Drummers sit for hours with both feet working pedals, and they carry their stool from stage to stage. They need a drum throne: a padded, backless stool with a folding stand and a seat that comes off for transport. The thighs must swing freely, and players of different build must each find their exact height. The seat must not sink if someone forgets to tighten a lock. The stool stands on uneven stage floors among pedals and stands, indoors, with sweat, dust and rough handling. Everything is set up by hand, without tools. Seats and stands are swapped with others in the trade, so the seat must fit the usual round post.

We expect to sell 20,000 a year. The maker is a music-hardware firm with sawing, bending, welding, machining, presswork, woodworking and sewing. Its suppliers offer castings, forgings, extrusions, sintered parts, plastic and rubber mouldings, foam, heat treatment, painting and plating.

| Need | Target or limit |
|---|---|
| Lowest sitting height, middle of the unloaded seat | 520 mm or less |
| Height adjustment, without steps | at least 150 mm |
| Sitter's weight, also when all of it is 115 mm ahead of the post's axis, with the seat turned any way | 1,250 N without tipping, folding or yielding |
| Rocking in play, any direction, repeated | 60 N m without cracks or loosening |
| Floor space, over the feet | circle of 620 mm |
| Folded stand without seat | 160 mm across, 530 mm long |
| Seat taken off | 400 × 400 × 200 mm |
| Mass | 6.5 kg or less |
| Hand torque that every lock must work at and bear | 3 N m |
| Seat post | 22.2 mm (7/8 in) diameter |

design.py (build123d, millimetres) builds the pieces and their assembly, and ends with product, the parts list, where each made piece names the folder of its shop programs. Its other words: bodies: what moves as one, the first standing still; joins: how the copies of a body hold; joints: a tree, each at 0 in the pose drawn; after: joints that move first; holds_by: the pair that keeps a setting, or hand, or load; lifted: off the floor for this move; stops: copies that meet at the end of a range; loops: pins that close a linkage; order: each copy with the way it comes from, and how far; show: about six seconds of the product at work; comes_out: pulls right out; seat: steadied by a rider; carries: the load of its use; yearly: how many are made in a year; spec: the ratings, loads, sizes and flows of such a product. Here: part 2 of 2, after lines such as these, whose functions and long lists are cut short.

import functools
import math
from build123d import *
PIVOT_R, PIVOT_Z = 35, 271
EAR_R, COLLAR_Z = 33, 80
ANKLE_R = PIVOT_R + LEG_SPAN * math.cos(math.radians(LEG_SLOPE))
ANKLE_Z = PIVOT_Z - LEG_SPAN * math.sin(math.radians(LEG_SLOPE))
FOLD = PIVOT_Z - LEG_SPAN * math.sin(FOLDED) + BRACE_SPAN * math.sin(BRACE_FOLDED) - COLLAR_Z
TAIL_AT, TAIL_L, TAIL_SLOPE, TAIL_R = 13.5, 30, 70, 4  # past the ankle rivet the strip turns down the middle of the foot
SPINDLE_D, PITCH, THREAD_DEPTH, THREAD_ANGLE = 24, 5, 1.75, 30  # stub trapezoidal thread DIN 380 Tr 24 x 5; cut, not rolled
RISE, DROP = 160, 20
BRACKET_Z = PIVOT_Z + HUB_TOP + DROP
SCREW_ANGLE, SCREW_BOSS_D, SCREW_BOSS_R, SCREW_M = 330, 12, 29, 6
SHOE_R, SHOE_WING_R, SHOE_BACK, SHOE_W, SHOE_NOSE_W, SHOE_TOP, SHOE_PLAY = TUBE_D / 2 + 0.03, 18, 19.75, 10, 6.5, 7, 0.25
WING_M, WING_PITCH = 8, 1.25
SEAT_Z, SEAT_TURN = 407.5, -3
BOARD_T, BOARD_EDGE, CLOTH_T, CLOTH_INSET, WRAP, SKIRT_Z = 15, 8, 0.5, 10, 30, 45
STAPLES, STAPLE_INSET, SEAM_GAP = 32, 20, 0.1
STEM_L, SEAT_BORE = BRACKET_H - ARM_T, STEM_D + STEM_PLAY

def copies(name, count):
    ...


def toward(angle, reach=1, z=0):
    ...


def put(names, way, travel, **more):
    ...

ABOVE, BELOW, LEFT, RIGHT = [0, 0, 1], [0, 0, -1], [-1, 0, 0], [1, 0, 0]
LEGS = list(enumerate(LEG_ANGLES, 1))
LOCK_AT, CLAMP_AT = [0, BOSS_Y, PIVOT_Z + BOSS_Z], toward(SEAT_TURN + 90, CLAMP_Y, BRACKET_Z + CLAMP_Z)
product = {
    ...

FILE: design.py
    "joints": [
        {"name": "lock", "type": "screw", "on": "lock bolt", "moves": "lock nut", "at": LOCK_AT, "axis": LEFT, "pitch": WING_PITCH,
         "range": [0, 12 * 360], "comes_out": True},
        {"name": "draw", "type": "slide", "on": "column", "moves": "draw wedge", "at": LOCK_AT, "axis": RIGHT,
         "range": [0, WING_PITCH / 2], "after": {"lock": 360}},
        {"name": "neck slack", "type": "slide", "on": "draw wedge", "moves": "lock bolt", "at": LOCK_AT, "axis": RIGHT,
         "range": [0, WING_PITCH], "after": {"lock": 360}},
        {"name": "push", "type": "slide", "on": "column", "moves": "push wedge", "at": LOCK_AT, "axis": LEFT,
         "range": [0, WING_PITCH / 2], "after": {"lock": 360}},
        {"name": "height", "type": "screw", "on": "column", "moves": "spindle", "at": [0, 0, BRACKET_Z], "axis": ABOVE, "pitch": PITCH,
         "range": [-360 * DROP / PITCH, 360 * RISE / PITCH], "after": {"lock": 360}, "holds_by": ["Lock wedge-1", "Spindle-1"]},
        {"name": "seat clamp", "type": "screw", "on": "clamp bolt", "moves": "clamp nut", "at": CLAMP_AT, "axis": toward(SEAT_TURN + 180),
         "pitch": WING_PITCH, "range": [0, 14 * 360], "comes_out": True},
        {"name": "bolt slack", "type": "slide", "on": "seat", "moves": "clamp bolt", "at": CLAMP_AT, "axis": toward(SEAT_TURN),
         "range": [0, WING_PITCH], "after": {"seat clamp": 360}},
        {"name": "seat off", "type": "slide", "on": "spindle", "moves": "seat", "at": [0, 0, BRACKET_Z], "axis": ABOVE,
         "range": [0, STEM_L], "after": {"seat clamp": 360}, "holds_by": ["Seat bracket-1", "Spindle-1"], "comes_out": True},
        {"name": "fold", "type": "slide", "on": "column", "moves": "collar", "at": [0, 0, COLLAR_Z], "axis": ABOVE,
         "range": [0, FOLD], "after": {"collar lock": 360}, "holds_by": ["Clamp shoe-1", "Tube-1"], "lifted": True},
        {"name": "collar lock", "type": "screw", "on": "collar", "moves": "wing screw", "at": [0, 0, COLLAR_Z], "axis": toward(SCREW_ANGLE), "pitch": 1,
         "range": [0, 9 * 360], "comes_out": True},
        {"name": "shoe slack", "type": "slide", "on": "collar", "moves": "shoe", "at": [0, 0, COLLAR_Z], "axis": toward(SCREW_ANGLE),
         "range": [0, SHOE_PLAY], "after": {"collar lock": 360}},
        *[{"name": f"hip {k}", "type": "hinge", "on": "column", "moves": f"leg {k}", "at": toward(a, PIVOT_R, PIVOT_Z), "axis": toward(a + 90)}
          for k, a in LEGS],
        *[{"name": f"stay {k}", "type": "hinge", "on": "collar", "moves": f"brace {k}", "at": toward(a, EAR_R, COLLAR_Z), "axis": toward(a + 90)}
          for k, a in LEGS],
    ],
    "loops": [{"between": [f"brace {k}", f"leg {k}"], "at": toward(a, ANKLE_R, ANKLE_Z), "axis": toward(a + 90)} for k, a in LEGS],
    "stops": [
        {"joint": "height", "at": -360 * DROP / PITCH, "between": ["Seat bracket-1", "Spindle nut-1"]},
        {"joint": "height", "at": 360 * RISE / PITCH, "between": ["Guide bush-1", "Spindle nut-1"]},
        {"joint": "seat off", "at": 0, "between": ["Seat bracket-1", "Spindle-1"]},
        {"joint": "fold", "at": 0, "between": ["Liner-1", "Stop ring-1"]},
        *[{"joint": "fold", "at": FOLD, "between": [f"Brace-{k}", "Collar-1"]} for k, _ in LEGS],
    ],
    "order": [
        put("Hub-1", ABOVE, 10), put("Spindle nut-1", ABOVE, 40), put("Tube-1", BELOW, 35), put("Grooved pin-1", [0, 1, 0], 15),
        put("Lock wedge-1", LEFT, 30), put("Lock wedge-2", RIGHT, 30), put("Lock bolt-1", RIGHT, 70),
        put("Spindle-1", ABOVE, 255, lead=PITCH, at=[0, 0, 0]), put("Washer-1", LEFT, 25), put("Wing nut-1", LEFT, 25),
        put("Guide bush-1", BELOW, 75), put("Circlip-1", BELOW, 25),  # with the spindle run down, its end stands out of the tube
        {"group": "wing screw", "steps": [put("Wing stud-1", ABOVE, 10), put("Wing head-1", toward(SCREW_ANGLE), 30)]},  # cast on
        {"group": "slider", "steps": [
            put("Collar-1", ABOVE, 10), put("Clamp shoe-1", BELOW, 25), put("Liner-1", BELOW, 40), put("@wing screw", toward(SCREW_ANGLE), 20),
            *[step for k, a in LEGS for step in (put(f"Brace-{k}", toward(a), 30), put(f"Brace rivet-{k}", toward(a - 90), 20))]]},
        put("@slider", BELOW, 50), put("Stop ring-1", BELOW, 15),
        *[step for k, a in LEGS for step in (put(f"Left strip-{k}", toward(a + 90), 15), put(f"Right strip-{k}", toward(a - 90), 15),
                                             put([f"Hub rivet-{k}", f"Brace rivet-{k + 3}"], toward(a - 90), 25),
                                             put(f"Foot-{k}", toward(a, 1, -math.tan(math.radians(TAIL_SLOPE))), 40))],
        {"group": "cover", "steps": [put("Side band-1", ABOVE, 10), put("Top panel-1", ABOVE, 70)]},
        {"group": "saddle", "steps": [
            put("Board-1", ABOVE, 10), put(copies("Tee nut", 4), ABOVE, 20), put("Cushion-1", ABOVE, 20), put("Bottom cloth-1", BELOW, 10),
            put("@cover", ABOVE, 140), put(copies("Staple", STAPLES), BELOW, 15), put("Seat bracket-1", BELOW, 15),
            put(copies("Lock washer", 4), BELOW, 10), put(copies("Seat screw", 4), BELOW, 30), put("Clamp bolt-1", toward(SEAT_TURN), 50),
            put("Washer-2", toward(SEAT_TURN + 180), 30), put("Wing nut-2", toward(SEAT_TURN + 180), 30)]},
        put("@saddle", ABOVE, 70),
    ],
    "show": [
        {"move": {"lock": 360}, "seconds": 0.5}, {"move": {"height": 20 * 360}, "seconds": 3}, {"move": {"lock": 0}, "seconds": 0.5},
        {"move": {"collar lock": 360}, "seconds": 0.5}, {"move": {"fold": FOLD}, "seconds": 1.5}, {"move": {"fold": 0}, "seconds": 1},
    ],
    "carries": [{"on": ["Top panel-1"], "newtons": 1250}],
    "spec": {"size": [None, None, 500], "grams": 5900,
             "loads": [{"joint": "lock", "newton_metres": 3}, {"joint": "seat clamp", "newton_metres": 3}, {"joint": "collar lock", "newton_metres": 3},
                       {"on": "Board-1", "newtons": 1250, "way": BELOW, "at": toward(SEAT_TURN + 90, 115, SEAT_Z + BOARD_T)}]},  # on the nose
}
